Subject: A sideboard for our dining range

Hello,

We sell dining furniture for flats and small houses, and our customers keep asking for a sideboard to go with the tables. They want to store tableware and linen in it and to serve from its top. We'd like a low cabinet with doors and drawers, raised off the floor, with a light 1950s look. It will stand beside our satin-varnished walnut tables and must look like one of the family. We expect to sell 300 a year.

The usual place is 1,800 mm of free wall. Nothing may stand out more than 550 mm from that wall. Our tables are 750 mm high, and the top should line up with them within 10 mm. Two people carry it upstairs, so please keep it under 75 kg. Leave at least 120 mm clear underneath, so that a cleaning robot can drive in from the front.

Behind the doors we need room for serving dishes 450 mm long, at adjustable heights. The drawers take folded linen and cutlery trays of 380 x 330 mm, 80 mm high. At least 300 mm of a drawer's inside must come clear of the top, and the doors must open to 95 degrees or more.

Allow for 75 kg on the top, 20 kg on a shelf and 15 kg in a drawer, all at once. People lean on open doors and tug at drawers, so allow 200 N at any handle. They also shove the cabinet with 300 N while its feet are caught on a rug.

There will be children about. It must be possible to fix the cabinet to the wall, and before that it must stay upright with any one full drawer pulled right out. Rooms are heated, at 30 to 65% humidity. Fittings that wear must be replaceable from any fittings supplier.

The maker is a small furniture works with panel and solid-wood machining, CNC routing, presses, upholstery and spray finishing. It has the usual suppliers of boards, fittings, glass, metalwork and turned or bent parts.

## Design

**What the room and the dishes fix**

With everything loaded, the contents weigh 75 + 2 × 20 + 3 × 15 = 160 kg, if I use two shelves and three drawers. With a cabinet of about 65 kg that makes 225 kg, or 550 N on each of four legs. The other cases are 200 N at a handle, a 300 N shove against caught feet, and a full drawer pulled out of an otherwise empty cabinet.

The tables fix the height. I divide 746 mm into a 182 mm base and a 564 mm case.

**Three bays, with the drawers between the legs**

A 450 mm dish needs a bay of about half a metre. Two door bays 517 mm wide inside, a drawer bay of 490 mm, four 18 mm uprights and a 2 mm overhang at each end add up to 1,600 mm.

Drawers at one end would work too, but their 45 kg of contents would then press almost wholly on one pair of legs. In the middle they load left and right legs alike, and the doors swing away from them.

Four drawers would leave boxes only 52 mm deep inside, too shallow for 80 mm trays. Three give 96 mm.

**Boards that stay still**

Solid walnut would match the tables best. But between 30 and 65% humidity its moisture changes by about 6%, and it moves about 0.2% across the grain for each of those. A solid door 522 mm high with its grain level would grow by 522 × 0.012 = 6 mm, which is all the room it has above and below. So the panels are walnut-faced plywood, with walnut band on the edges that show. Solid walnut is kept for the narrow parts of the base.

Boards of 25 mm would add about 0.025 m³, or 17 kg, and break the mass limit. At 18 mm a loaded shelf sags about 0.3 mm.

**A base with nothing in the middle**

A centre leg would stiffen the case, but it stands in the robot's way and rocks on an uneven floor. Legs at the very ends would make the long rails some 400 mm longer. I set the legs in, so that the case overhangs them by about 200 mm at each end. The rails are then 1,084 mm long between shoulders at the top, 42 mm high and 24 mm thick, and leave 140 mm clear below.

Each divider brings about 700 N, half to each rail, 288 mm in from the leg: 350 × 0.288 = 101 Nm. The legs' splay, reckoned below, adds 36 Nm. At the middle cross rail's dowel holes, the weakest section, these 137 Nm give 25 MPa. Walnut bears about 100. Sag is the harder question, as the rails alone would drop about 11 mm. So the case has to work as a beam, and its 6 mm back is held by 34 screws to top, bottom and all four uprights.

The legs taper from 55 to 36 mm and lean 17 degrees on the inside and 11 outside, for the look that is asked for. The splay tries to open the joint between leg and rail: 550 N × 66 mm = 36 Nm. A lengthwise shove away from two caught feet adds 150 N × 0.16 m = 24 Nm. The tenon is 10 mm thick and 31 mm high at its relief, so 60 Nm gives 38 MPa. But the grain crosses the tenon's lower edge, which is pulled, at 17 degrees. Even at 11 degrees wood keeps only about 55% of its bending strength, and the relief and lasting load take more.

From front to back, three dowelled cross rails and two stretchers tie the frames. The shove makes 300 N × 0.182 m = 55 Nm. If only the eight joints nearest the legs share it, each takes 7 Nm.

**Keeping it on its feet**

A base set well back would look lighter. But the empty cabinet's weight acts about 194 mm behind the glides' front edge, which gives 638 N × 0.194 m = 124 Nm against tipping. Every 10 mm of setback costs 6 Nm. So the front legs stand only 5 mm behind the top's edge, and their glides sit 3 mm forward of the legs' middle.

A full drawer right out takes 147 N × 0.159 m = 23 Nm, and its own weight about 16 Nm more. That leaves a wide margin. Two straps, screwed through the back into the dividers, hold the cabinet to the wall.

**Drawers that come nearly all the way out**

The inside of a drawer begins 35 mm behind the top's front edge. A single-extension runner 400 mm long moves about 300 mm and would show only 265. Three-part ball slides move 370 mm and show 335. They need 12.7 to 13.5 mm on each side, and I leave 13.0.

Each front is separate from its box. Washer-head screws pass through 8 mm holes, so a front can be set 2 mm each way to even out the gaps. A finger cutout in the lower edge, 308 mm narrowing to 272 and 18 mm high, needs no bought handle. With the 5 mm gap below, the opening is 23 mm high. The box starts 45 mm up, which leaves 27 mm of front to hook behind.

**Doors with 2 mm beside them**

Butt hinges can't be adjusted to hold a 2 mm gap, and they need a catch. Concealed 35 mm cup hinges adjust, close themselves and open to 106 degrees. They stand 322 mm apart, so 200 N on the pull, 455 mm out, loads each with about 280 N. An aluminium edge pull sits in the door's top edge, and fingers hook up behind its lip. Rubber bumpers stop the door 2 mm off the divider.

**Making 300 a year**

No piece needs a mould or a press tool. Panels are sawn, then bored and rebated on the router, with holes in their ends bored in a jig. Uprights are bored alike at both ends, so one piece serves left and right. Drawer boxes are 15 mm plywood with routed tongues that bottom in their grooves, so the box's width doesn't follow the sheet's thickness.

Legs and rails are routed from planed boards. The mortise ends flat between two round reliefs, so that the tenon's lower edge bears on wood. Cross rails and stretchers are sawn and drilled. Hinges, slides, pulls, pins, glides, straps, dowels, screws and edge band are bought in common patterns.

**Putting it together**

1. Band and varnish the panels, and screw slides and hinge plates to the flat uprights.
2. Drive the inserts into the bottom, stand the uprights on it with glued dowels, screw them from below and glue on the top. No screw shows above.
3. Square the case, then screw on the back and the straps.
4. Glue legs to rails, join the two frames, and plug the screws in the legs.
5. Bolt the base on with six M6 bolts, then fit shelves, doors and drawers.

**Check against the brief**

- Width: met, 1,600 mm. With both doors open to 95 degrees it stays within 1,800 mm, but at their full 106 they reach about 1,900. Depth: met, 475 mm over pulls and strap brackets. Height: met, 746 mm.
- Mass: about 65 kg by estimate. To be weighed.
- Clear underneath: met from the front, 140 mm between the legs. From the ends the stretchers leave only 74 mm.
- Dishes: met, 517 mm between uprights and 498 at the hinges, with six shelf heights.
- Drawer space: met, 434 x 370 x 96 mm. Drawer opening: met, 335 mm.
- Doors: met, 106 degrees.
- Full load: met by calculation for the strength of the rails. Their tenons aren't shown to hold: before release they and the rails must be made deeper, for which the clearance has 20 mm to spare, and be reckoned with the sloping grain. The rest of the load path, and sag along the front, where there is no back to stiffen it, are to be tested. Before that, the sag must be worked out against the doors' 3 mm gap.
- 200 N at a handle: hinges and screws are to be tested. Without its straps the cabinet misses this, as a forward pull of about 185 N on an open top drawer, or 145 N if it is full, lifts the rear legs. Once fixed as the next point asks, the straps supply the missing 55 N × 0.58 m = 32 Nm with a pull of at most 32 Nm / 0.44 m = 73 N, as they run down the wall 0.44 m behind the front glides' edge.
- 300 N shove: the glued joints are to be tested. Empty and unstrapped, the cabinet misses this: pushed forward at its top, it tips at 124 Nm / 0.746 m = 166 N. To hold 300 N by weight alone would take some 24 kg at the back and break the mass limit, so whoever delivers the cabinet must fix its straps to the wall before it is used. Together they then pull with up to (224 − 124) Nm / 0.44 m = 227 N, against which the kit and its wall screws are to be checked. The buyer has still to agree to this fixing.
- Upright with one full drawer out: met by calculation, 39 Nm against 124.
- Wall fixing: met, with two straps.
- Humidity: met for the panels, as plywood moves about a tenth as much as solid wood: 541 × 0.0012 = 0.6 mm of the 2 mm beside a door. The base's tenons move 36 × 0.012 = 0.4 mm, which their glue takes.
- Replaceable fittings: met, with common hole patterns.
- Walnut match: to be judged beside a table.

Besides the tenons, two weak spots remain, and I accept only the second. Unstrapped, with all three drawers out, it tips at about 160 N in each, hardly more than their rated load. A lighter plywood would lose even that margin. So it must be strapped. The inserts for the base bolts have a short thread, because the bottom is only 18 mm thick; the case's weight rests on the rails and doesn't pull on them.

In the model that follows the straps hang loose, as they are fixed at delivery.

design.py (build123d, millimetres) builds the pieces and their assembly, and ends with product, the parts list, where each made piece names the folder of its shop programs. Its other words: bodies: what moves as one, the first standing still; joins: how the copies of a body hold; joints: a tree, each at 0 in the pose drawn; flexible: thin and springy; stops: copies that meet at the end of a range; loops: pins that close a linkage; order: each copy with the way it comes from, and how far; show: about six seconds of the product at work; carries: the load of its use; yearly: how many are made in a year; spec: the ratings, loads, sizes and flows of such a product.

FILE: design.py
"""Walnut sideboard: two doors, three drawers, splayed legs."""
from math import cos, radians, tan

from build123d import *


# Face veneer counts as part of each plywood panel, and edges that are eased by sanding are drawn sharp

# Walnut edge band, from the roll. It is glued to the sawn core oversize, trimmed flush, then sanded and varnished with the panel
# It is drawn as trimmed, and the strips round one door or drawer front are drawn as one
LIPPING, BAND, BAND_W = 2, 0.6, 22  # thickness on the case, on doors, fronts and shelves; width as bought

# Case, of walnut-faced plywood
WIDTH, DEPTH, BOARD, OPENING = 1600, 450, 18, 528
DOOR_GAP, DRAWER_GAP, FRONT_GAP, DIVIDER_X = 3, 5, 2, 254
OVERHANG, SETBACK = 2, 2  # top and bottom past the sides, and past the fronts
BACK, REBATE, REBATE_R, BACK_PLAY = 6, 12, 3, 0.5
GRID, ROW = 32, 37  # 32 mm system, first row 37 from the front edge
DOWEL_D, DOWEL_L, DOWEL_IN = 8, 30, 12
DOWEL_ROWS, SCREW_ROWS = (40, 210, 380), (72, 348)  # from the uprights' front edge
BACK_SCREW_X, BACK_SCREW_Z = range(-720, 721, 180), range(-210, 211, 140)  # the back carries the case's shear
STRAP_Z, STRAP_L, STRAP_BRACKET = 235, 200, 5  # anti-tip straps, above the middle of the dividers
SHELF_DEPTH, SHELF_SETBACK, SHELF_PLAY = 400, 10, 1
PIN_D, PIN_TIGHT, PIN_L, PIN_IN, PIN_HOLES = 5, 0.1, 16, 8, 6
GLUE, FIT, END_PLAY, HOLE_ROOM = 0.1, 0.2, 0.5, 1  # play round dowels, beside tongues, at ends that need not bear and under a tip

# Wood screws: diameter, length, pilot, clearance hole
CASE_SCREW, BACK_SCREW, LEG_SCREW = (5, 50, 3.5, 5.5), (3, 20, 2, 3.4), (4, 35, 2.8, 4.5)
FITTING_SCREW, PULL_SCREW, STRAP_SCREW = (3.5, 14, 2.5, 3.8), (3, 16, 2, 3.4), (4, 35, 2.8, 4.5)
FRONT_SCREW, FRONT_HEAD_D, FRONT_HEAD_H = (4, 30, 2.8, 8), 14, 2.5  # washer head over a wide hole: a front is set 2 each way
FITTING_WEB = 2  # the dimpled sheet of hinges and slides, drawn as a countersunk plate

# Base, of solid walnut
LEG_H, LEG_TOP, LEG_FOOT, LEG_R, SPLAY, RAIL_H = 177, 55, 36, 1.5, 17, 42
LEG_X = 542  # inner top corner
FRAME_Y = (-205, 190)  # middle of each frame's thickness: the front one stands well forward, against tipping
LEG_T, RAIL_T = 30, 24
TENON_T, TENON_L, TENON_H, TENON_RELIEF = 10, 28, 36, 4
MORTISE_RELIEF = 3.5  # at both corners, so that the mortise ends flat under the tenon
STRETCHER_W, STRETCHER_H, PLUG_D, PLUG_X, PLUG_Z = 22, 25, 10, 593, 87
STRETCHER_R, HOUSING, PLUG_L = 3, 15, 6  # the stretcher is housed in the leg and screwed under the plug
CROSS_X, CROSS_T = (-520, 0, 520), 30  # cross rails
BASE_DOWEL_L, BASE_DOWEL_IN, BASE_DOWEL_PITCH = 40, 16, 22
GLIDE_D, GLIDE_H = 18, 5
GLIDE_SCREW, GLIDE_OUT = (4, 16, 2.8), 3  # diameter, length, pilot; offset toward the leg's outer face
BOLT_D, BOLT_L, BOLT_HEAD, WASHER_D, WASHER_T, WASHER_BORE = 6, 45, 10, 18, 1.6, 6.4
BOLT_Y, BOLT_HOLE, BOLT_SEAT_D, BOLT_SEAT = (-140, 140), 7, 19, 10
INSERT_D, INSERT_L, INSERT_PILOT = 10, 13, 8

# Doors and pulls
PULL_L, PULL_H, PULL_INSET, PULL_WEB, PULL_BEND, PULL_CORNER = 100, 11, 36, 2, 8, 3
PULL_REACH, PULL_WALL, PULL_LEG, PULL_HOLES, PULL_HOLE_DROP = 22, 2.5, 20, 64, 12
RECESS_R = 2.5  # the pull's web lies flush in a recess with routed ends
BUMPER, BUMPER_D, BUMPER_INSET = 2, 8, 40
CUP_D, CUP_DEPTH, CUP_RIM, CUP_SCREWS, CUP_OFFSET = 35, 13, 3, 45, 9.5  # 35 mm cup hinge, 45/9.5 pattern
OVERLAY, HINGE_INSET = 16, 100
# The hinge's pivots: x inward from the side's inner face, y back from its front edge
LINK = (9.7, 7), (-8.6, -2.1)
LEVER = (16.5, -10.9), (-1.6, -6.2)
DOOR_SWING, LINK_SWING = 106, 51  # degrees to the case, in opposite senses: the door turns by their sum on its link
LINK_BOW, LEVER_BOW = 4.1, 0.3  # the two meet when the door is wide open
LINK_W, LINK_T, PIVOT_D, ARM_W = 8, 3, 2, 11

# Drawers
CUTOUT_W, CUTOUT_H = 308, 18
CUTOUT_R = 5  # routed inside corners
BOX_L, BOX_H, BOX_T, BOX_RISE = 400, 110, 15, 45
TONGUE, PANEL, GROOVE_Y = 7, 6, 8
FRONT_SCREW_X, FRONT_SCREW_Y = 160, (30, 85)
SLIDE_L, SLIDE_H, SLIDE_T, SLIDE_PITCH, SLIDE_END, STROKE = 400, 45, 12.7, 160, 25, 370  # side-mounted 45 mm ball slide
SLIDE_PLAY = 0.3  # the slide floats: it takes a room of 12.7 to 13.5

# Sizes that follow
BASE_H = GLIDE_H + LEG_H
Z_MID = BASE_H + BOARD + OPENING / 2
Y_FRONTS = -DEPTH / 2 + SETBACK + BOARD
Y_CASE = Y_FRONTS + BUMPER
DECK_L, DECK_W = WIDTH - 2 * LIPPING, DEPTH - LIPPING
SIDE_X = WIDTH / 2 - OVERHANG - BOARD / 2
SIDE_IN, DIVIDER_IN = SIDE_X - BOARD / 2, DIVIDER_X - BOARD / 2
SIDE_W = DEPTH / 2 - Y_CASE
DIVIDER_W = SIDE_W - BACK
BACK_W, BACK_H = 2 * (SIDE_IN + REBATE - BACK_PLAY), OPENING + 2 * (REBATE - BACK_PLAY)
REBATE_L = BACK_W + 2 * REBATE_R
SHELF_W = SIDE_IN - DIVIDER_X - BOARD / 2 - 2 * SHELF_PLAY
DOOR_W, DOOR_H = SIDE_IN + OVERLAY - DIVIDER_X - FRONT_GAP / 2, OPENING - 2 * DOOR_GAP
CUP_X = CUP_RIM + CUP_D / 2
PULL_X = DOOR_W - PULL_INSET - PULL_L / 2
PITCH = (OPENING - DOOR_GAP) / 3
FRONT_W, FRONT_H = 2 * DIVIDER_X - FRONT_GAP, PITCH - DRAWER_GAP
FRONT_DROP = OPENING / 2 - PITCH - DRAWER_GAP
SLIDE_ROOM = SLIDE_T + SLIDE_PLAY
BOX_IN_W, BOX_IN_L = 2 * (DIVIDER_IN - SLIDE_ROOM - BOX_T), BOX_L - 2 * BOX_T
BOX_END_L, BOX_SHOULDER = BOX_IN_W + 2 * TONGUE, BOX_IN_W / 2 - END_PLAY  # the tongues bottom in their grooves and set the box's width
PANEL_W, PANEL_L = BOX_IN_W + 2 * (TONGUE - END_PLAY), BOX_IN_L + 2 * (TONGUE - END_PLAY)
SLANT = tan(radians(SPLAY))
RAIL_TIP = LEG_X + TENON_L / cos(radians(SPLAY))
BASE_Y, SPAN = sum(FRAME_Y) / 2, FRAME_Y[1] - FRAME_Y[0]
STRETCHER_L, CROSS_L = SPAN - LEG_T + 2 * HOUSING, SPAN - RAIL_T
LEG_WALL = LEG_T - HOUSING - PLUG_L

# Hole patterns, each on its own piece
UPRIGHT_X = (-SIDE_X, -DIVIDER_X, DIVIDER_X, SIDE_X)
DECK_DOWELS = [(x, Y_CASE + y) for x in UPRIGHT_X for y in DOWEL_ROWS]
DECK_SCREWS = [(x, Y_CASE + y) for x in UPRIGHT_X for y in SCREW_ROWS]
BOLTS = [(x, BASE_Y + y) for x in CROSS_X for y in BOLT_Y]
BASE_DOWEL_Z = [(s * BASE_DOWEL_PITCH - RAIL_H) / 2 for s in (-1, 1)]
RAIL_DOWELS = [(x, z) for x in CROSS_X for z in BASE_DOWEL_Z]
BACK_HOLES = [(x, s * (OPENING + REBATE) / 2) for s in (-1, 1) for x in BACK_SCREW_X] + [
    (x, z) for x in (-SIDE_IN - REBATE / 2, -DIVIDER_X, DIVIDER_X, SIDE_IN + REBATE / 2) for z in BACK_SCREW_Z]
STRAP_HOLES = [(s * DIVIDER_X, -STRAP_Z) for s in (-1, 1)]
PIN_ROWS = (ROW, DIVIDER_W - ROW)
SHELF_HOLES = [(x, (k - (PIN_HOLES - 1) / 2) * GRID) for x in PIN_ROWS for k in range(PIN_HOLES)]
HINGE_Z = (HINGE_INSET - DOOR_H / 2, DOOR_H / 2 - HINGE_INSET)
PLATE_HOLES = [(ROW, z + s * GRID / 2) for z in HINGE_Z for s in (-1, 1)]
CUP_HOLES = [(CUP_X + CUP_OFFSET, z + s * CUP_SCREWS / 2) for z in HINGE_Z for s in (-1, 1)]
DRAWER_Z = (PITCH, 0, -PITCH)
BOX_HOLES = [(k * SLIDE_PITCH, FRONT_DROP - BOX_RISE) for k in (-1, 0, 1)]
SLIDE_ROWS = [BOX_L / 2 - BUMPER + x for x, _ in BOX_HOLES]
SLIDE_HOLES = [(x, z) for z in DRAWER_Z for x in SLIDE_ROWS]
BOX_FRONT_HOLES = [(s * FRONT_SCREW_X, y) for s in (-1, 1) for y in FRONT_SCREW_Y]
FRONT_HOLES = [(x, BOX_RISE + y) for x, y in BOX_FRONT_HOLES]
CUTOUT = [(-CUTOUT_W / 2, 0), (CUTOUT_H - CUTOUT_W / 2, CUTOUT_H), (CUTOUT_W / 2 - CUTOUT_H, CUTOUT_H), (CUTOUT_W / 2, 0)]

UNDER = (Align.CENTER, Align.CENTER, Align.MAX)  # a panel lies under the face that is worked first, z = 0
ON = (Align.CENTER, Align.CENTER, Align.MIN)
FROM_EDGE = (Align.MIN, Align.CENTER, Align.MAX)
FROM_FOOT = (Align.CENTER, Align.MIN, Align.MAX)


def on_leg(x, y):
    """A point out and up from the leg's inner top corner, in the leg's own axes: y runs with the grain."""
    return Vector(x, y).rotate(Axis.Z, -SPLAY)


LEG_OUTLINE = [on_leg(0, 0), on_leg(LEG_TOP, 0), on_leg(LEG_H * SLANT + LEG_FOOT, -LEG_H), on_leg(LEG_H * SLANT, -LEG_H)]
LEG_PLUG = on_leg(PLUG_X - LEG_X, PLUG_Z - BASE_H)
LEG_SOLE = on_leg(LEG_H * SLANT + LEG_FOOT / 2, -LEG_H)


def at(origin, x, z):
    return Location(Plane(origin, x, z))


def holes(points, d, depth, facing=(0, 0, 1)):
    with Locations([Plane(p, z_dir=facing) for p in points]):
        Hole(d / 2, depth)


def pilot(screw, through):
    """Diameter and depth of the pilot hole for a screw that passes through so much first."""
    return screw[2], screw[1] - through + HOLE_ROOM / 2


def countersinks(points, screw, depth, facing=(0, 0, 1)):
    with Locations([Plane(p, z_dir=facing) for p in points]):
        CounterSinkHole(screw[3] / 2, screw[0], depth, 90)


def leg_sole(hand):
    return LEG_SOLE - Vector(0, 0, hand * GLIDE_OUT)


def pull_holes(hand):
    return [(PULL_X + s * PULL_HOLES / 2, hand * (DOOR_H / 2 - PULL_WEB - PULL_HOLE_DROP)) for s in (-1, 1)]


# ---- Case
def make_top():
    with BuildPart() as top:
        with Locations((0, LIPPING / 2)):
            Box(DECK_L, DECK_W, BOARD, align=UNDER)
        with BuildSketch():
            with Locations((0, DEPTH / 2)):
                RectangleRounded(REBATE_L, 2 * BACK, REBATE_R)
        extrude(amount=-REBATE, mode=Mode.SUBTRACT)
        holes(DECK_DOWELS, DOWEL_D, DOWEL_IN)
        holes([(x, DEPTH / 2 - BACK, -REBATE / 2) for x in BACK_SCREW_X], *pilot(BACK_SCREW, BACK), (0, 1, 0))
    return top.part


def make_bottom():
    with BuildPart() as bottom:
        add(make_top())
        countersinks([(x, y, -BOARD) for x, y in DECK_SCREWS], CASE_SCREW, BOARD, (0, 0, -1))
        holes([(x, y, -BOARD) for x, y in BOLTS], INSERT_PILOT, INSERT_L + HOLE_ROOM, (0, 0, -1))
    return bottom.part


def make_upright(width):
    """Bored alike at both ends, so that turned over it serves the other hand."""
    with BuildPart() as upright:
        with Locations((LIPPING, 0)):
            Box(width - LIPPING, OPENING, BOARD, align=FROM_EDGE)
        for s in (-1, 1):
            holes([(x, s * OPENING / 2, -BOARD / 2) for x in DOWEL_ROWS], DOWEL_D, DOWEL_L - DOWEL_IN + HOLE_ROOM, (0, s, 0))
            holes([(x, s * OPENING / 2, -BOARD / 2) for x in SCREW_ROWS], *pilot(CASE_SCREW, BOARD), (0, s, 0))
    return upright.part


def make_side():
    with BuildPart() as side:
        add(make_upright(SIDE_W))
        with Locations((DIVIDER_W, 0)):
            Box(BACK, OPENING, REBATE, align=FROM_EDGE, mode=Mode.SUBTRACT)
        holes(SHELF_HOLES, PIN_D, PIN_IN)
        holes(PLATE_HOLES, *pilot(FITTING_SCREW, FITTING_WEB))
        holes([(DIVIDER_W, y, -REBATE / 2) for y in BACK_SCREW_Z], *pilot(BACK_SCREW, BACK), (1, 0, 0))
    return side.part


def make_divider():
    with BuildPart() as divider:
        add(make_upright(DIVIDER_W))
        holes(SLIDE_HOLES, *pilot(FITTING_SCREW, FITTING_WEB))
        holes([(x, y, -BOARD) for x, y in SHELF_HOLES], PIN_D, PIN_IN, (0, 0, -1))
        holes([(DIVIDER_W, y, -BOARD / 2) for y in BACK_SCREW_Z], *pilot(BACK_SCREW, BACK), (1, 0, 0))
        holes([(DIVIDER_W, s * STRAP_Z, -BOARD / 2) for s in (-1, 1)], *pilot(STRAP_SCREW, STRAP_BRACKET + BACK), (1, 0, 0))
    return divider.part


def make_back():
    with BuildPart() as back:
        Box(BACK_W, BACK_H, BACK, align=UNDER)
        countersinks(BACK_HOLES, BACK_SCREW, BACK)
        holes(STRAP_HOLES, STRAP_SCREW[3], BACK)
    return back.part


def make_shelf():
    with BuildPart() as shelf:
        with Locations((0, BAND)):
            Box(SHELF_W, SHELF_DEPTH - BAND, BOARD, align=FROM_FOOT)
    return shelf.part


# ---- Doors
def door_outline(hand, inset):
    with BuildSketch() as outline:
        with Locations((DOOR_W / 2, 0)):
            Rectangle(DOOR_W - 2 * inset, DOOR_H - 2 * inset)
        with Locations((PULL_X, hand * (DOOR_H / 2 - PULL_WEB + RECESS_R))):
            SlotCenterToCenter(PULL_L, 2 * RECESS_R, mode=Mode.SUBTRACT)
    return outline.sketch


def make_door(hand):
    with BuildPart() as door:
        extrude(door_outline(hand, BAND), -BOARD)
        holes([(CUP_X, y) for y in HINGE_Z], CUP_D, CUP_DEPTH)
        holes(CUP_HOLES, *pilot(FITTING_SCREW, FITTING_WEB))
        holes(pull_holes(hand), *pilot(PULL_SCREW, PULL_WALL))
    return door.part


def make_left_door():
    return make_door(-1)


def make_right_door():
    return make_door(1)


# ---- Drawers
def front_outline(inset):
    with BuildSketch() as outline:
        Rectangle(FRONT_W, FRONT_H, align=FROM_FOOT[:2])
        Polygon(*CUTOUT[::-1], align=None, mode=Mode.SUBTRACT)
        offset(amount=-inset, kind=Kind.INTERSECTION)
        fillet(outline.vertices().group_by(Axis.Y)[1], CUTOUT_R + inset)
    return outline.sketch


def make_drawer_front():
    with BuildPart() as front:
        extrude(front_outline(BAND), -BOARD)
        holes(FRONT_HOLES, *pilot(FRONT_SCREW, BOX_T))
    return front.part


def make_box_wall(length):
    with BuildPart() as wall:
        Box(length, BOX_H, BOX_T, align=FROM_FOOT)
        with Locations((0, GROOVE_Y)):
            Box(length, PANEL + FIT, TONGUE, align=FROM_FOOT, mode=Mode.SUBTRACT)
    return wall.part


def make_drawer_side():
    with BuildPart() as side:
        add(make_box_wall(BOX_L))
        with GridLocations(BOX_IN_L + TONGUE + FIT, 0, 2, 1):
            Box(TONGUE + FIT, BOX_H, TONGUE, align=FROM_FOOT, mode=Mode.SUBTRACT)
        holes([(x, y, -BOX_T) for x, y in BOX_HOLES], *pilot(FITTING_SCREW, FITTING_WEB), (0, 0, -1))
    return side.part


def make_box_back():
    with BuildPart() as end:
        add(make_box_wall(BOX_END_L))
        with Locations([(s * (BOX_SHOULDER + TONGUE), 0, -TONGUE) for s in (-1, 1)]):
            Box(2 * TONGUE, BOX_H, BOX_T, align=FROM_FOOT, mode=Mode.SUBTRACT)
    return end.part


def make_box_front():
    with BuildPart() as end:
        add(make_box_back())
        holes(BOX_FRONT_HOLES, FRONT_SCREW[3], BOX_T)
    return end.part


def make_drawer_bottom():
    with BuildPart() as panel:
        Box(PANEL_W, PANEL_L, PANEL, align=UNDER)
    return panel.part


# ---- Base
def make_handed_leg(hand):
    """The stretcher meets the face at +z (hand 1) or at -z (hand -1)."""
    with BuildPart() as leg:
        with BuildSketch():
            Polygon(*LEG_OUTLINE[::-1], align=None)
        extrude(amount=LEG_T / 2, both=True)
        fillet(leg.edges().sort_by(SortBy.LENGTH)[-4:], LEG_R)
        with BuildSketch(Plane.YZ):  # the mortise is open at the top
            Rectangle(2 * TENON_H, TENON_T + FIT)
            with Locations((MORTISE_RELIEF - TENON_H, 0)):
                SlotCenterToCenter(TENON_T + FIT, 2 * MORTISE_RELIEF, rotation=90)
        extrude(amount=TENON_L + HOLE_ROOM, mode=Mode.SUBTRACT)
        with BuildSketch(Plane.XY.offset(hand * LEG_T / 2)):
            with Locations(LEG_PLUG):
                RectangleRounded(STRETCHER_W + FIT, STRETCHER_H + FIT, STRETCHER_R, rotation=-SPLAY)
        extrude(amount=-hand * HOUSING, mode=Mode.SUBTRACT)
        outward = Vector(0, 0, -hand)
        holes([LEG_PLUG + outward * LEG_T / 2], PLUG_D, PLUG_L, outward)
        countersinks([LEG_PLUG + outward * (LEG_T / 2 - PLUG_L)], LEG_SCREW, LEG_WALL, outward)
        holes([leg_sole(hand)], *pilot(GLIDE_SCREW, 0), on_leg(0, -1))
    return leg.part


def make_leg():
    return make_handed_leg(1)


def make_mirrored_leg():
    return make_handed_leg(-1)


def make_rail():
    with BuildPart() as rail:
        with BuildSketch():
            Polygon((0, 0), (0, -RAIL_H), (LEG_X + RAIL_H * SLANT, -RAIL_H), (LEG_X, 0), align=None)
        extrude(amount=RAIL_T / 2, both=True)
        with BuildSketch():
            with Locations(Pos(LEG_X, 0) * Rot(0, 0, SPLAY)):
                Polygon((0, 0), (0, -TENON_H), (TENON_L, -TENON_H), (TENON_L, -TENON_L * SLANT), align=None)
                with Locations((TENON_RELIEF, -TENON_H)):  # lets the shoulder seat
                    Circle(TENON_RELIEF, mode=Mode.SUBTRACT)
        extrude(amount=TENON_T / 2, both=True)
        mirror(about=Plane.YZ)
        holes([(x, z, RAIL_T / 2) for x, z in RAIL_DOWELS], DOWEL_D, BASE_DOWEL_IN)
    return rail.part


def make_cross_rail():
    with BuildPart() as rail:
        Box(CROSS_T, CROSS_L, RAIL_H, align=UNDER)
        for s in (-1, 1):
            holes([(0, s * CROSS_L / 2, z) for z in BASE_DOWEL_Z], DOWEL_D, BASE_DOWEL_L - BASE_DOWEL_IN + HOLE_ROOM, (0, s, 0))
        with Locations([Plane((0, y, -RAIL_H), z_dir=(0, 0, -1)) for y in BOLT_Y]):
            CounterBoreHole(BOLT_HOLE / 2, BOLT_SEAT_D / 2, BOLT_SEAT, RAIL_H)
    return rail.part


def make_stretcher():
    with BuildPart() as stretcher:
        Box(STRETCHER_W, STRETCHER_L, STRETCHER_H)
        fillet(stretcher.edges().filter_by(Axis.Y), STRETCHER_R)
        for s in (-1, 1):
            holes([(0, s * STRETCHER_L / 2)], *pilot(LEG_SCREW, LEG_WALL), (0, s, 0))
    return stretcher.part


def make_plug():
    with BuildPart() as plug:
        Cylinder((PLUG_D - GLUE) / 2, PLUG_L, align=UNDER)
    return plug.part


# ---- Bought parts, edge band first
def make_strip(length, thickness):
    with BuildPart() as strip:
        Box(length, thickness, BOARD, align=FROM_FOOT)
    return strip.part


def make_band(outline, core):
    with BuildPart() as band:
        extrude(outline, -BOARD)
        extrude(core, -BOARD, mode=Mode.SUBTRACT)
    return band.part

def make_pull():
    """Rear leg, web over the door's top edge and curved lip; the origin is the rear edge of the recess's floor."""
    nose, tip = -BOARD - PULL_REACH, PULL_WEB - PULL_H
    with BuildPart() as pull:
        with BuildSketch(Plane.YZ) as section:
            Polygon((PULL_WALL, -PULL_LEG), (PULL_WALL, PULL_WEB), (nose, PULL_WEB), (nose, tip), (nose + PULL_WALL, tip),
                    (nose + PULL_WALL, 0), (0, 0), (0, -PULL_LEG), align=None)
            fillet(section.vertices().sort_by_distance((nose, PULL_WEB))[0], PULL_BEND)
            fillet(section.vertices().sort_by_distance((nose + PULL_WALL, 0))[0], PULL_BEND - PULL_WEB)
            fillet(section.vertices().sort_by_distance((PULL_WALL, PULL_WEB))[0], PULL_WEB)
            fillet(section.vertices().filter_by_position(Axis.Y, tip, tip), PULL_WALL / 4)
        extrude(amount=PULL_L / 2, both=True)
        with BuildSketch(Plane.XZ.offset(BOARD)):
            with Locations((0, tip)):
                Rectangle(PULL_L, PULL_CORNER, align=FROM_FOOT[:2])
                RectangleRounded(PULL_L, PULL_H, PULL_CORNER, align=FROM_FOOT[:2], mode=Mode.SUBTRACT)
        extrude(amount=PULL_REACH, mode=Mode.SUBTRACT)
        countersinks([(s * PULL_HOLES / 2, PULL_WALL, -PULL_HOLE_DROP) for s in (-1, 1)], PULL_SCREW, PULL_WALL, (0, 1, 0))
    return pull.part


def make_screw(size):
    d, length = size[:2]
    with BuildPart() as screw:
        with BuildSketch(Plane.XZ):
            Polygon((0, 0), (0, -length), (d / 2, 1.2 * d - length), (d / 2, -d / 2), (d, 0), align=None)
        revolve(axis=Axis.Z)
    return screw.part


def make_front_screw():
    d, length = FRONT_SCREW[:2]
    with BuildPart() as screw:
        with BuildSketch(Plane.XZ):
            Polygon((0, FRONT_HEAD_H), (0, -length), (d / 2, 1.2 * d - length), (d / 2, 0), (FRONT_HEAD_D / 2, 0),
                    (FRONT_HEAD_D / 2, 1), (d, FRONT_HEAD_H), align=None)
        revolve(axis=Axis.Z)
    return screw.part


def make_rod(d, length, bore=0):
    with BuildPart() as rod:
        Cylinder(d / 2, length, align=ON)
        if bore:
            Hole(bore / 2)
    return rod.part


def make_shelf_pin():
    """Its ribbed peg is drawn plain, over the ribs"""
    with BuildPart() as pin:
        Cylinder((PIN_D + PIN_TIGHT) / 2, PIN_IN, align=UNDER)
        Box(PIN_D + 2, PIN_D / 2, PIN_L - PIN_IN, align=(Align.CENTER, Align.MAX, Align.MIN))
    return pin.part


def make_bolt():
    with BuildPart() as bolt:
        Cylinder(BOLT_HEAD / 2, BOLT_D, align=ON)
        Cylinder(BOLT_D / 2, BOLT_L, align=UNDER)
    return bolt.part


def make_bumper():
    with BuildPart() as bumper:
        Cone(0.42 * BUMPER_D, BUMPER_D / 2, BUMPER, align=UNDER)
    return bumper.part


def make_glide():
    with BuildPart() as glide:
        Cylinder(GLIDE_D / 2, GLIDE_H, align=UNDER)
        fillet(glide.edges().sort_by(Axis.Z)[0], 1)
        Cylinder(GLIDE_SCREW[0] / 2, GLIDE_SCREW[1], align=ON)
    return glide.part


def make_strap():
    """A nylon strap between two brackets; it hangs down the back until the free one is screwed to the wall."""
    ends = [(0, 0, STRAP_BRACKET), (0, STRAP_L, STRAP_BRACKET)]
    with BuildPart() as strap:
        with BuildSketch():
            Rectangle(8, STRAP_L, align=FROM_FOOT[:2])
        extrude(amount=1.5)
        with Locations(ends):
            Box(20, 24, STRAP_BRACKET, align=UNDER)
        countersinks(ends, STRAP_SCREW, STRAP_BRACKET)
    return strap.part


def make_hinge_plate():
    with BuildPart() as plate:
        with BuildSketch(Plane.YZ):
            with Locations((ROW, 0)):
                SlotCenterToCenter(GRID, 16, rotation=90)
        extrude(amount=FITTING_WEB)
        with Locations((3, ROW)):
            Box(6, 40, LINK_W)
        countersinks([(FITTING_WEB, ROW, s * GRID / 2) for s in (-1, 1)], FITTING_SCREW, FITTING_WEB, (1, 0, 0))
    return plate.part


def make_hinge_arm():
    """It slides onto the plate; its clip and the closing spring stay undrawn."""
    with BuildPart() as arm:
        with BuildSketch() as outline:
            Polygon((2, 62), (2, 18), (7, 11), (7, 4), (14, -2), (14, -13.4), (19, -13.4), (19, 12), (11, 62), align=None)
            fillet(outline.vertices().group_by(Axis.Y)[0], 2)
        extrude(amount=ARM_W / 2, both=True)
        Box(40, 30, LINK_W + FIT, mode=Mode.SUBTRACT)
        Box(12, 130, LINK_W + FIT, mode=Mode.SUBTRACT)
        holes([LINK[0], LEVER[0]], PIVOT_D + GLUE, ARM_W)
    return arm.part


def make_hinge_cup():
    face = Plane((CUP_X - OVERLAY, -BUMPER, 0), (1, 0, 0), (0, 1, 0))
    with BuildPart() as cup:
        with BuildSketch(face):
            Circle((CUP_D - FIT) / 2)
        extrude(amount=0.5 - CUP_DEPTH)
        with BuildSketch(face):
            with Locations((CUP_OFFSET, 0)):
                SlotCenterToCenter(CUP_SCREWS, 16, rotation=90)
        extrude(amount=FITTING_WEB)
        with Locations(LINK[1]):
            Cylinder(1.7, ARM_W + 6)
        with BuildSketch(face.offset(1 - CUP_DEPTH)):
            Circle(CUP_D / 2 - 0.5)
            Rectangle(CUP_D, ARM_W + FIT, mode=Mode.INTERSECT)
        extrude(amount=CUP_D, mode=Mode.SUBTRACT)
        holes([LINK[1], LEVER[1]], PIVOT_D + GLUE, ARM_W / 2 + 3)
        countersinks([face.from_local_coords((CUP_OFFSET, s * CUP_SCREWS / 2, FITTING_WEB)) for s in (-1, 1)],
                     FITTING_SCREW, FITTING_WEB, (0, 1, 0))
    return cup.part


def make_hinge_bar(pivots, bow):
    with BuildPart() as bar:
        with BuildSketch():
            with BuildLine(mode=Mode.PRIVATE):
                arc = SagittaArc(*pivots, bow)
            SlotArc(arc, LINK_T)
        extrude(amount=LINK_W / 2, both=True)
        for pivot, length in zip(pivots, (ARM_W, ARM_W + 6)):
            with Locations(pivot):
                Cylinder(PIVOT_D / 2, length)
    return bar.part


def make_channel(*half):
    """A slide's member, from half of its section; balls and detent stay undrawn."""
    with BuildPart() as channel:
        with BuildSketch(Plane.YZ):
            Polygon(*half, align=None)
            mirror(about=Plane.YZ)
        extrude(amount=SLIDE_L)
    return channel.part


def make_slide_outer():
    edge, web = SLIDE_H / 2, FITTING_WEB
    with BuildPart() as outer:
        add(make_channel((0, 0), (edge, 0), (edge, 10), (18, 10), (18, 8.5), (21, 8.5), (21, web), (0, web)))
        with Locations((SLIDE_END + 2, 0), (SLIDE_L - SLIDE_END - STROKE / 2 - 2, 0)):  # stop the middle member, in and out
            Box(4, 8, 4, align=ON)
        countersinks([(x, 0, web) for x in SLIDE_ROWS], FITTING_SCREW, web)
    return outer.part


def make_slide_middle():
    with BuildPart() as middle:
        add(make_channel((0, 2.1), (20.9, 2.1), (20.9, 8.4), (11.1, 8.4), (11.1, 6.1), (14, 6.1), (14, 3.6), (0, 3.6)))
        with Locations((SLIDE_L / 2, 0)):  # window for the stop and the screwdriver
            Box(SLIDE_L - 2 * SLIDE_END, 12, SLIDE_T, mode=Mode.SUBTRACT)
        with Locations((SLIDE_END - 2, 0, 3)):  # catches the inner member's latch
            Box(4, 8, 5 + SLIDE_PLAY, align=ON)
    return middle.part


def make_slide_inner():
    web = SLIDE_ROOM - FITTING_WEB
    with BuildPart() as inner:
        add(make_channel((0, web), (9, web), (9, 3.7), (13.9, 3.7), (13.9, 6), (11, 6), (11, SLIDE_ROOM), (0, SLIDE_ROOM)))
        with Locations((SLIDE_END - 6, 0, web)):  # stops the drawer when it is shut
            Box(4, 8, 5, align=UNDER)
        countersinks([(x, 0, web) for x in SLIDE_ROWS], FITTING_SCREW, FITTING_WEB, (0, 0, -1))
    return inner.part


def make_slide_latch():
    """It rides over its catch as the drawer goes in, and is pressed to take the drawer out."""
    with BuildPart() as latch:
        with BuildSketch(Plane.XZ):
            with Locations((SLIDE_END + STROKE / 2, SLIDE_ROOM - FITTING_WEB)):
                Polygon((0, -2), (0, -3.5), (30, -1.5), (45, -1.5), (45, 0), (30, 0), align=None)
        extrude(amount=4, both=True)
    return latch.part


# ---- Places: left before right, bottom before top, front before rear, drawers from the top down
FLIP = Rot(180, 0, 0)
HANDS = (-1, 1)
DECKS = [Pos(0, 0, Z_MID - OPENING / 2), Pos(0, 0, Z_MID + OPENING / 2) * Rot(0, 180, 0)]
SIDES = [at((s * SIDE_IN, Y_CASE, Z_MID), (0, 1, 0), (-s, 0, 0)) for s in HANDS]
DIVIDERS = [at((s * DIVIDER_IN, Y_CASE, Z_MID), (0, 1, 0), (-s, 0, 0)) for s in HANDS]
SHELF_Z = Z_MID - GRID / 2
SHELF_WALLS = [(s * x, s * way) for s in HANDS for x, way in ((SIDE_IN, -1), (DIVIDER_IN + BOARD, 1))]
SHELVES = [Pos(s * (SIDE_X + DIVIDER_X) / 2, Y_CASE + SHELF_SETBACK, SHELF_Z + BOARD) for s in HANDS]
REAR = at((0, DEPTH / 2, Z_MID), (1, 0, 0), (0, 1, 0))
DOORS = [at((s * (SIDE_IN + OVERLAY), Y_FRONTS, Z_MID), (-s, 0, 0), (0, 1, 0)) for s in HANDS]
PULLS = [Pos(s * (SIDE_IN + OVERLAY - PULL_X), Y_FRONTS, Z_MID + DOOR_H / 2 - PULL_WEB) for s in HANDS]
HINGES = [at((s * SIDE_IN, Y_CASE, Z_MID + z), (-s, 0, 0), (0, 0, -s)) for s in HANDS for z in HINGE_Z]
FRONTS = [at((0, Y_FRONTS, Z_MID + z - FRONT_DROP), (-1, 0, 0), (0, 1, 0)) for z in DRAWER_Z]
BOXES = [Pos(0, Y_FRONTS + BOX_L / 2, Z_MID + z - FRONT_DROP + BOX_RISE) for z in DRAWER_Z]
BOX_SIDES = [box * at((s * BOX_IN_W / 2, 0, 0), (0, -s, 0), (-s, 0, 0)) for box in BOXES for s in HANDS]
BOX_FRONT, BOX_BACK = (at((0, s * BOX_IN_L / 2, 0), (s, 0, 0), (0, -s, 0)) for s in HANDS)
SLIDES = [Pos(0, 0, z) * divider for z in DRAWER_Z for divider in DIVIDERS]
RAILS = [at((0, y, BASE_H), (t, 0, 0), (0, -t, 0)) for t, y in zip(HANDS, FRAME_Y)]
LEGS = {hand: [at((hand * t * LEG_X, y, BASE_H), (hand * t, 0, 0), (0, -hand * t, 0)) * Rot(0, 0, SPLAY) for t, y in zip(HANDS, FRAME_Y)]
        for hand in HANDS}  # legs of one hand stand at opposite corners
PLUGS = [at((s * PLUG_X, y + t * LEG_T / 2, PLUG_Z), (1, 0, 0), (0, t, 0)) for t, y in zip(HANDS, FRAME_Y) for s in HANDS]

if __name__ == "__main__":
    side, divider, shelf, pull = make_side(), make_divider(), make_shelf(), make_pull()
    front_lipping, end_lipping = make_strip(WIDTH, LIPPING), make_strip(DECK_W, LIPPING)
    upright_lipping, shelf_band = make_strip(OPENING, LIPPING), make_strip(SHELF_W, BAND)
    door_band, front_band = make_band(door_outline(1, 0), door_outline(1, BAND)), make_band(front_outline(0), front_outline(BAND))
    leg, mirrored_leg, rail, cross_rail = make_leg(), make_mirrored_leg(), make_rail(), make_cross_rail()
    stretcher, plug, glide, base_dowel = make_stretcher(), make_plug(), make_glide(), make_rod(DOWEL_D - GLUE, BASE_DOWEL_L)
    front, drawer_side, drawer_bottom = make_drawer_front(), make_drawer_side(), make_drawer_bottom()
    box_front, box_back = make_box_front(), make_box_back()
    plate, arm, cup = make_hinge_plate(), make_hinge_arm(), make_hinge_cup()
    link, lever = make_hinge_bar(LINK, LINK_BOW), make_hinge_bar(LEVER, LEVER_BOW)
    outer, middle, inner, latch = make_slide_outer(), make_slide_middle(), make_slide_inner(), make_slide_latch()
    dowel, pin, bumper, bolt = make_rod(DOWEL_D - GLUE, DOWEL_L), make_shelf_pin(), make_bumper(), make_bolt()
    washer, insert = make_rod(WASHER_D, WASHER_T, WASHER_BORE), make_rod(INSERT_D, INSERT_L, BOLT_D)
    case_screw, back_screw, leg_screw, screw, pull_screw = map(make_screw, (CASE_SCREW, BACK_SCREW, LEG_SCREW, FITTING_SCREW, PULL_SCREW))
    strap, strap_screw, front_screw = make_strap(), make_screw(STRAP_SCREW), make_front_screw()
    seat_z = BASE_H - RAIL_H + BOLT_SEAT - WASHER_T
    assembly = Compound(children=[
        DECKS[0] * make_bottom(),  # Bottom-1
        DECKS[1] * make_top(),  # Top-1
        *[deck * Pos(0, -DEPTH / 2) * front_lipping for deck in DECKS],  # Front lipping
        *[deck * Pos(s * WIDTH / 2, LIPPING / 2) * Rot(0, 0, s * 90) * end_lipping for deck in DECKS for s in HANDS],  # End lipping
        *[place * side for place in SIDES],  # Side
        *[place * divider for place in DIVIDERS],  # Divider
        *[place * Rot(0, 0, -90) * upright_lipping for place in SIDES + DIVIDERS],  # Upright lipping
        *[deck * Pos(x, y, -DOWEL_IN) * dowel for deck in DECKS for x, y in DECK_DOWELS],  # Dowel
        *[Pos(x, y, BASE_H) * FLIP * case_screw for x, y in DECK_SCREWS],  # Case screw
        REAR * make_back(),  # Back-1
        *[REAR * Pos(p) * back_screw for p in BACK_HOLES],  # Back screw
        *[REAR * Pos(p) * strap for p in STRAP_HOLES],  # Wall strap
        *[REAR * Pos(x, y, STRAP_BRACKET) * strap_screw for x, y in STRAP_HOLES],  # Strap screw
        *[at((x, Y_CASE + y, SHELF_Z), (0, s, 0), (s, 0, 0)) * pin for x, s in SHELF_WALLS for y in PIN_ROWS],  # Shelf pin
        *[place * shelf for place in SHELVES],  # Shelf
        *[place * shelf_band for place in SHELVES],  # Shelf band
        *[place * rail for place in RAILS],  # Rail
        *[Pos(x, BASE_Y, BASE_H) * cross_rail for x in CROSS_X],  # Cross rail
        *[place * Pos(x, z, RAIL_T / 2 - BASE_DOWEL_IN) * base_dowel for place in RAILS for x, z in RAIL_DOWELS],  # Base dowel
        *[place * leg for place in LEGS[1]],  # Leg
        *[place * mirrored_leg for place in LEGS[-1]],  # Mirrored leg
        *[Pos(s * PLUG_X, BASE_Y, PLUG_Z) * stretcher for s in HANDS],  # Stretcher
        *[place * Pos(0, 0, -PLUG_L) * leg_screw for place in PLUGS],  # Leg screw
        *[place * plug for place in PLUGS],  # Plug
        *[Pos((LEGS[hand][k] * Pos(leg_sole(hand))).position) * glide for k in (0, 1) for hand in HANDS],  # Glide
        *[Pos(x, y, BASE_H) * insert for x, y in BOLTS],  # Insert
        *[Pos(x, y, seat_z) * washer for x, y in BOLTS],  # Washer
        *[Pos(x, y, seat_z) * FLIP * bolt for x, y in BOLTS],  # Base bolt
        DOORS[0] * make_left_door(),  # Left door-1
        DOORS[1] * make_right_door(),  # Right door-1
        *[place * door_band for place in (DOORS[0] * Pos(0, 0, -BOARD) * FLIP, DOORS[1])],  # Door band
        *[place * pull for place in PULLS],  # Pull
        *[DOORS[k] * Pos(x, y, PULL_WALL) * pull_screw for k in (0, 1) for x, y in pull_holes(HANDS[k])],  # Pull screw
        *[place * at((0, s * (DOOR_H / 2 - BUMPER_INSET), BUMPER_D / 2 - BOARD), (0, 1, 0), (1, 0, 0)) * bumper for place in DIVIDERS for s in HANDS],  # Bumper
        *[place * plate for place in HINGES],  # Hinge plate
        *[place * arm for place in HINGES],  # Hinge arm
        *[place * link for place in HINGES],  # Hinge link
        *[place * lever for place in HINGES],  # Hinge lever
        *[place * cup for place in HINGES],  # Hinge cup
        *[door * Pos(x, y, FITTING_WEB) * screw for door in DOORS for x, y in CUP_HOLES],  # Cup screw
        *[place * Pos(x, y, FITTING_WEB) * screw for place in SIDES for x, y in PLATE_HOLES],  # Plate screw
        *[place * front for place in FRONTS],  # Drawer front
        *[place * front_band for place in FRONTS],  # Front band
        *[place * drawer_side for place in BOX_SIDES],  # Drawer side
        *[box * BOX_FRONT * box_front for box in BOXES],  # Box front
        *[box * BOX_BACK * box_back for box in BOXES],  # Box back
        *[box * Pos(0, 0, GROOVE_Y + PANEL) * drawer_bottom for box in BOXES],  # Drawer bottom
        *[box * BOX_FRONT * Pos(p) * front_screw for box in BOXES for p in BOX_FRONT_HOLES],  # Front screw
        *[place * outer for place in SLIDES],  # Slide outer
        *[place * middle for place in SLIDES],  # Slide middle
        *[place * inner for place in SLIDES],  # Slide inner
        *[place * latch for place in SLIDES],  # Slide latch
        *[place * Pos(x, 0, FITTING_WEB) * screw for place in SLIDES for x in SLIDE_ROWS],  # Slide screw
        *[place * Pos(x, 0, SLIDE_ROOM - FITTING_WEB) * FLIP * screw for place in SLIDES for x in SLIDE_ROWS],  # Box screw
    ])


def some(name, count, k=0):
    """The k-th lot of so many copies."""
    return [f"{name}-{k * count + n + 1}" for n in range(count)]


def put(copies, way, travel):
    return {"put": copies, "from": way, "travel": travel}


def made(name, material, finish):
    return {"folder": name.lower().replace(" ", "_"), "material": material, "finish": finish}


def wood_screw(size):
    return {"bought": f"WOOD {size[0]}x{size[1]}"}


def edge_band(thickness):
    return {"bought": f"walnut edge band {thickness} x {BAND_W}, from the roll", "material": "walnut", "finish": "walnut"}


def doors(angle):
    return {"left door": angle, "right door": angle}


def drawer(level, out):
    return {f"{level} {stage}": out / 2 for stage in ("left runner", "right runner", "drawer")}


def slide(body, on, k):
    middle_of_slide = (SLIDES[k] * Pos(SLIDE_L / 2, 0, SLIDE_T / 2)).position
    return {"name": body, "type": "slide", "on": on, "moves": body, "at": list(middle_of_slide), "axis": FORE, "range": [0, STROKE / 2]}


def pivot(k, point):
    return list((HINGES[2 * k] * Pos(point)).position)


LEFT, RIGHT, FORE, AFT, UP, DOWN = [-1, 0, 0], [1, 0, 0], [0, -1, 0], [0, 1, 0], [0, 0, 1], [0, 0, -1]
OUT, IN = (LEFT, RIGHT), (RIGHT, LEFT)
UPRIGHTS = ["Side-1", "Divider-1", "Divider-2", "Side-2"]
HINGE_PARTS = ("Hinge arm", "Hinge link", "Hinge lever", "Hinge cup")
HINGE = {"bought": "concealed cup hinge 35 mm, full overlay, self-closing", "material": "steel DC01", "finish": "nickel"}
SLIDE = {"bought": f"three-part ball slide {SLIDE_H} x {SLIDE_L}, travel {STROKE}, hold-in detent, 35 kg", "material": "steel DC01", "finish": "zinc steel"}
bodies, joins, joints, loops, stops = {"frame": ["Bottom-1"]}, [], [], [], []

# Case
groups = []
for k, deck in enumerate(("Bottom-1", "Top-1")):
    ends, dowels = some("End lipping", 2, k), some("Dowel", 12, k)
    joins += [[copy, deck, "glue"] for copy in [f"Front lipping-{k + 1}", *ends, *dowels]]
    joins += [[copy, UPRIGHTS[::1 - 2 * k][n // 3], "glue"] for n, copy in enumerate(dowels)]
    joins += [[upright, deck, "glue"] for upright in UPRIGHTS]
    groups.append({"group": deck[:-2], "steps": [
        {"put": [deck]}, put(ends[:1], OUT[k], 20), put(ends[1:], IN[k], 20), put([f"Front lipping-{k + 1}"], FORE, 20), put(dowels, (UP, DOWN)[k], 40)]})

for k in (0, 1):
    pins = some("Shelf pin", 4, k)
    joins += [[copy, f"{('Side', 'Divider')[n // 2]}-{k + 1}", "press"] for n, copy in enumerate(pins)]
    joins += [[f"Shelf-{k + 1}", copy, "rests"] for copy in pins]
    banded = {f"Side-{k + 1}": f"Upright lipping-{k + 1}", f"Divider-{k + 1}": f"Upright lipping-{k + 3}", f"Shelf-{k + 1}": f"Shelf band-{k + 1}"}
    joins += [[band, core, "glue"] for core, band in banded.items()]
    side_steps, steps, shelf_steps = ([{"put": [core]}, put([band], FORE, 20)] for core, band in banded.items())
    side_steps += [put(pins[:2], IN[k], 20), put(some("Hinge plate", 2, k), IN[k], 20), put(some("Plate screw", 4, k), IN[k], 30)]
    steps.append(put(pins[2:], OUT[k], 20))
    for n in range(k, 6, 2):
        steps += [put([f"Slide outer-{n + 1}", f"Slide middle-{n + 1}"], IN[k], 30), put(some("Slide screw", 3, n), IN[k], 30)]
    groups += [{"group": f"divider {k + 1}", "steps": steps}, {"group": f"side {k + 1}", "steps": side_steps},
               {"group": f"shelf {k + 1}", "steps": shelf_steps}]
order = [*groups, {"put": ["@Bottom"]}, put(some("Insert", 6), DOWN, 20),
         *[put([f"@{name} {n}"], UP, 560) for name in ("side", "divider") for n in (1, 2)],
         put(some("Case screw", 8), DOWN, 60), put(["@Top"], UP, 40),
         put(["Back-1"], AFT, 20), put(some("Back screw", len(BACK_HOLES)), AFT, 30),
         put(some("Wall strap", 2), AFT, 20), put(some("Strap screw", 2), AFT, 50)]

# Base: two frames, tied by housed stretchers and dowelled cross rails
for k in (0, 1):
    legs, dowels = [f"{name}-{k + 1}" for name in ("Leg", "Mirrored leg")[::1 - 2 * k]], some("Base dowel", 6, k)
    joins += [[copy, f"Rail-{k + 1}", "glue"] for copy in legs + dowels + some("Cross rail", 3)]
    joins += [[copy, some("Cross rail", 3)[::2 * k - 1][n // 2], "glue"] for n, copy in enumerate(dowels)]
    for n, copy in enumerate(legs):
        joins += [[copy, f"Stretcher-{n + 1}", "glue"], [f"Plug-{2 * k + n + 1}", copy, "glue"]]
    order.append({"group": f"frame {k + 1}", "steps": [
        {"put": [f"Rail-{k + 1}"]}, put(legs[:1], LEFT, 60), put(legs[1:], RIGHT, 60),
        put(dowels, (AFT, FORE)[k], 30), put(some("Glide", 2, k), DOWN, 30)]})
order += [{"group": "base", "steps": [
    {"put": ["@frame 1"]}, put(some("Stretcher", 2) + some("Cross rail", 3), AFT, 40), put(["@frame 2"], AFT, 40),
    *[put(some(name, 2, k), (FORE, AFT)[k], 70) for k in (0, 1) for name in ("Leg screw", "Plug")]]},
    put(["@base"], DOWN, 40), put(some("Washer", 6), DOWN, 160), put(some("Base bolt", 6), DOWN, 200),
    put(["@shelf 1"], FORE, 450), put(["@shelf 2"], FORE, 450)]

# Doors: link, door and lever close a four-bar loop. A door's range is counted on its link: 157 there is 106 to the case.
for k, hand in enumerate(("left", "right")):
    door, band, axis = f"{hand.title()} door-1", f"Door band-{k + 1}", (DOWN, UP)[k]
    bumpers = some("Bumper", 2, k)
    bodies |= {f"{hand} link": some("Hinge link", 2, k), f"{hand} lever": some("Hinge lever", 2, k),
               f"{hand} door": [door, band, f"Pull-{k + 1}", *some("Pull screw", 2, k), *some("Hinge cup", 2, k), *some("Cup screw", 4, k)]}
    joins += [[band, door, "glue"], *[[copy, f"Upright lipping-{k + 3}", "glue"] for copy in bumpers]]  # the bumpers are self-adhesive
    joints += [
        {"name": f"{hand} link", "type": "hinge", "on": "frame", "moves": f"{hand} link", "at": pivot(k, LINK[0]), "axis": axis},
        {"name": f"{hand} door", "type": "hinge", "on": f"{hand} link", "moves": f"{hand} door", "at": pivot(k, LINK[1]), "axis": axis,
         "range": [0, DOOR_SWING + LINK_SWING], "holds_by": [f"Hinge link-{2 * k + 1}", f"Hinge cup-{2 * k + 1}"]},
        {"name": f"{hand} lever", "type": "hinge", "on": "frame", "moves": f"{hand} lever", "at": pivot(k, LEVER[0]), "axis": axis}]
    loops.append({"between": [f"{hand} lever", f"{hand} door"], "at": pivot(k, LEVER[1]), "axis": axis})
    stops += [{"joint": f"{hand} door", "at": 0, "between": [door, bumpers[0]]},
              {"joint": f"{hand} door", "at": DOOR_SWING + LINK_SWING, "between": [f"Hinge link-{2 * k + 1}", f"Hinge lever-{2 * k + 1}"]}]
    order += [{"group": f"{hand} door", "steps": [
        {"put": [door]}, put([band], FORE, 30), put([f"Pull-{k + 1}"], UP, 30), put(some("Pull screw", 2, k), AFT, 30),
        *[put([f"{part}-{2 * k + n}" for part in HINGE_PARTS], AFT, 90) for n in (1, 2)], put(some("Cup screw", 4, k), AFT, 80)]},
        put(bumpers, FORE, 10), put([f"@{hand} door"], FORE, 100)]

# Drawers: the slides' middle members (runners) give half of the stroke, and the drawer runs the other half on them.
# Pressing both latches frees a drawer past its stop; the range ends at that stop
for k, level in enumerate(("top", "middle", "bottom")):
    face, band, fore, aft, panel = (f"{name}-{k + 1}" for name in ("Drawer front", "Front band", "Box front", "Box back", "Drawer bottom"))
    walls, middles, members, latches = (some(name, 2, k) for name in ("Drawer side", "Slide middle", "Slide inner", "Slide latch"))
    bodies[f"{level} drawer"] = [face, band, fore, aft, panel, *walls, *members, *latches, *some("Front screw", 4, k), *some("Box screw", 6, k)]
    joins += [[wall, copy, "glue"] for wall in walls for copy in (fore, aft, panel)] + [[end, panel, "glue"] for end in (fore, aft)]
    joins.append([band, face, "glue"])
    left, right = f"{level} left runner", f"{level} right runner"
    bodies[left], bodies[right] = middles[:1], middles[1:]
    joints += [slide(left, "frame", 2 * k), slide(f"{level} drawer", left, 2 * k) | {"holds_by": [members[0], middles[0]]},
               slide(right, "frame", 2 * k + 1) | {"after": {f"{level} drawer": STROKE / 2}}]
    stops += [{"joint": joint, "at": STROKE / 2, "between": pair} for joint, pair in (
        (left, [middles[0], f"Slide outer-{2 * k + 1}"]), (right, [middles[1], f"Slide outer-{2 * k + 2}"]),
        (f"{level} drawer", [latches[0], middles[0]]))]
    stops.append({"joint": f"{level} drawer", "at": 0, "between": [members[0], middles[0]]})
    order += [{"group": f"{level} front", "steps": [{"put": [face]}, put([band], FORE, 30)]}, {"group": f"{level} drawer", "steps": [
        {"put": [panel]}, put([fore], FORE, 20), put([aft], AFT, 20), put(walls[:1], LEFT, 20), put(walls[1:], RIGHT, 20),
        *[step for n in (0, 1) for step in (put([members[n], latches[n]], OUT[n], 20), put(some("Box screw", 3, 2 * k + n), OUT[n], 30))],
        put([f"@{level} front"], FORE, 20), {"put": some("Front screw", 4, k), "path": [[0, 40, 0], [0, 0, 100]]}]},
        put([f"@{level} drawer"], FORE, 440)]

product = {
    "name": "Walnut sideboard",
    "yearly": 300,
    "pieces": {
        **{name: made(name, "plywood", "walnut") for name in (
            "Top", "Bottom", "Side", "Divider", "Back", "Shelf", "Left door", "Right door",
            "Drawer front", "Drawer side", "Box front", "Box back", "Drawer bottom")},
        **{name: made(name, "walnut", "walnut") for name in ("Leg", "Mirrored leg", "Rail", "Cross rail", "Stretcher")},
        "Plug": made("Plug", "cherry", "cherry"),
        **{name: edge_band(LIPPING) for name in ("Front lipping", "End lipping", "Upright lipping")},
        **{name: edge_band(BAND) for name in ("Shelf band", "Door band", "Front band")},
        "Pull": {"bought": f"edge pull {PULL_L} for {BOARD} mm doors, holes {PULL_HOLES}", "material": "aluminium 6063-T6", "finish": "#2c2e31 paint"},
        **{name: HINGE for name in ("Hinge plate", *HINGE_PARTS)},
        **{name: SLIDE for name in ("Slide outer", "Slide middle", "Slide inner")},
        "Slide latch": SLIDE | {"material": "acetal (POM)", "finish": "black plastic", "flexible": True},
        **{name: wood_screw(FITTING_SCREW) for name in ("Cup screw", "Plate screw", "Slide screw", "Box screw")},
        "Case screw": wood_screw(CASE_SCREW), "Back screw": wood_screw(BACK_SCREW),
        "Leg screw": wood_screw(LEG_SCREW), "Pull screw": wood_screw(PULL_SCREW), "Strap screw": wood_screw(STRAP_SCREW),
        "Front screw": {"bought": f"washer-head drawer front screw {FRONT_SCREW[0]} x {FRONT_SCREW[1]}", "material": "cold-heading steel C10C",
                        "finish": "zinc steel", "threads": [{"male": True, "d": FRONT_SCREW[0], "pitch": -1.8, "from": [0, 0, 0], "to": [0, 0, -FRONT_SCREW[1]]}]},
        "Wall strap": {"bought": f"anti-tip kit: adjustable strap {STRAP_L}, two brackets, wall screw and plug", "material": "PA6", "finish": "black plastic"},
        **{name: {"bought": f"fluted dowel {DOWEL_D} x {length}", "material": "beech", "finish": "beech"}
           for name, length in (("Dowel", DOWEL_L), ("Base dowel", BASE_DOWEL_L))},
        "Shelf pin": {"bought": f"shelf pin {PIN_D} x {PIN_L}", "material": "mild steel S235", "finish": "nickel"},
        "Bumper": {"bought": f"FOOT {BUMPER_D}x{BUMPER}"},
        "Base bolt": {"bought": f"ISO4762 M{BOLT_D}x{BOLT_L}"},
        "Washer": {"bought": f"large washer ISO 7093 M{BOLT_D}", "material": "mild steel S235", "finish": "zinc steel"},
        "Insert": {"bought": f"screw-in insert for wood M{BOLT_D} x {INSERT_L}", "material": "zinc", "finish": "zinc", "threads": [
            {"male": True, "d": INSERT_D, "pitch": -2.5, "from": [0, 0, 0], "to": [0, 0, INSERT_L]},
            {"male": False, "d": BOLT_D, "pitch": 1, "from": [0, 0, 0], "to": [0, 0, INSERT_L]}]},
        "Glide": {"bought": f"screw-in furniture glide {GLIDE_D} x {GLIDE_H}", "material": "PA6", "finish": "#7a5a48 plastic", "threads": [
            {"male": True, "d": GLIDE_SCREW[0], "pitch": -1.8, "from": [0, 0, 0], "to": [0, 0, GLIDE_SCREW[1]]}]},
    },
    "bodies": bodies, "joins": joins, "joints": joints, "loops": loops, "stops": stops, "order": order,
    "carries": [{"on": ["Top-1"], "newtons": 750}, *[{"on": [copy], "newtons": 200} for copy in some("Shelf", 2)],
                *[{"on": [copy], "newtons": 150} for copy in some("Drawer bottom", 3)]],
    "spec": {"size": [WIDTH, DEPTH + PULL_REACH - SETBACK + STRAP_BRACKET, Z_MID + OPENING / 2 + BOARD],
             "loads": [{"on": "Pull-1", "newtons": 200, "way": DOWN}, {"on": "Drawer front-1", "newtons": 200, "way": FORE}]},
    "show": [{"move": doors(DOOR_SWING + LINK_SWING), "seconds": 1.5},
             {"move": drawer("top", STROKE), "seconds": 1},
             {"move": drawer("top", 0) | drawer("middle", STROKE), "seconds": 1.1},
             {"move": drawer("middle", 0) | drawer("bottom", STROKE), "seconds": 1.1},
             {"move": drawer("bottom", 0) | doors(0), "seconds": 1.5}],
}
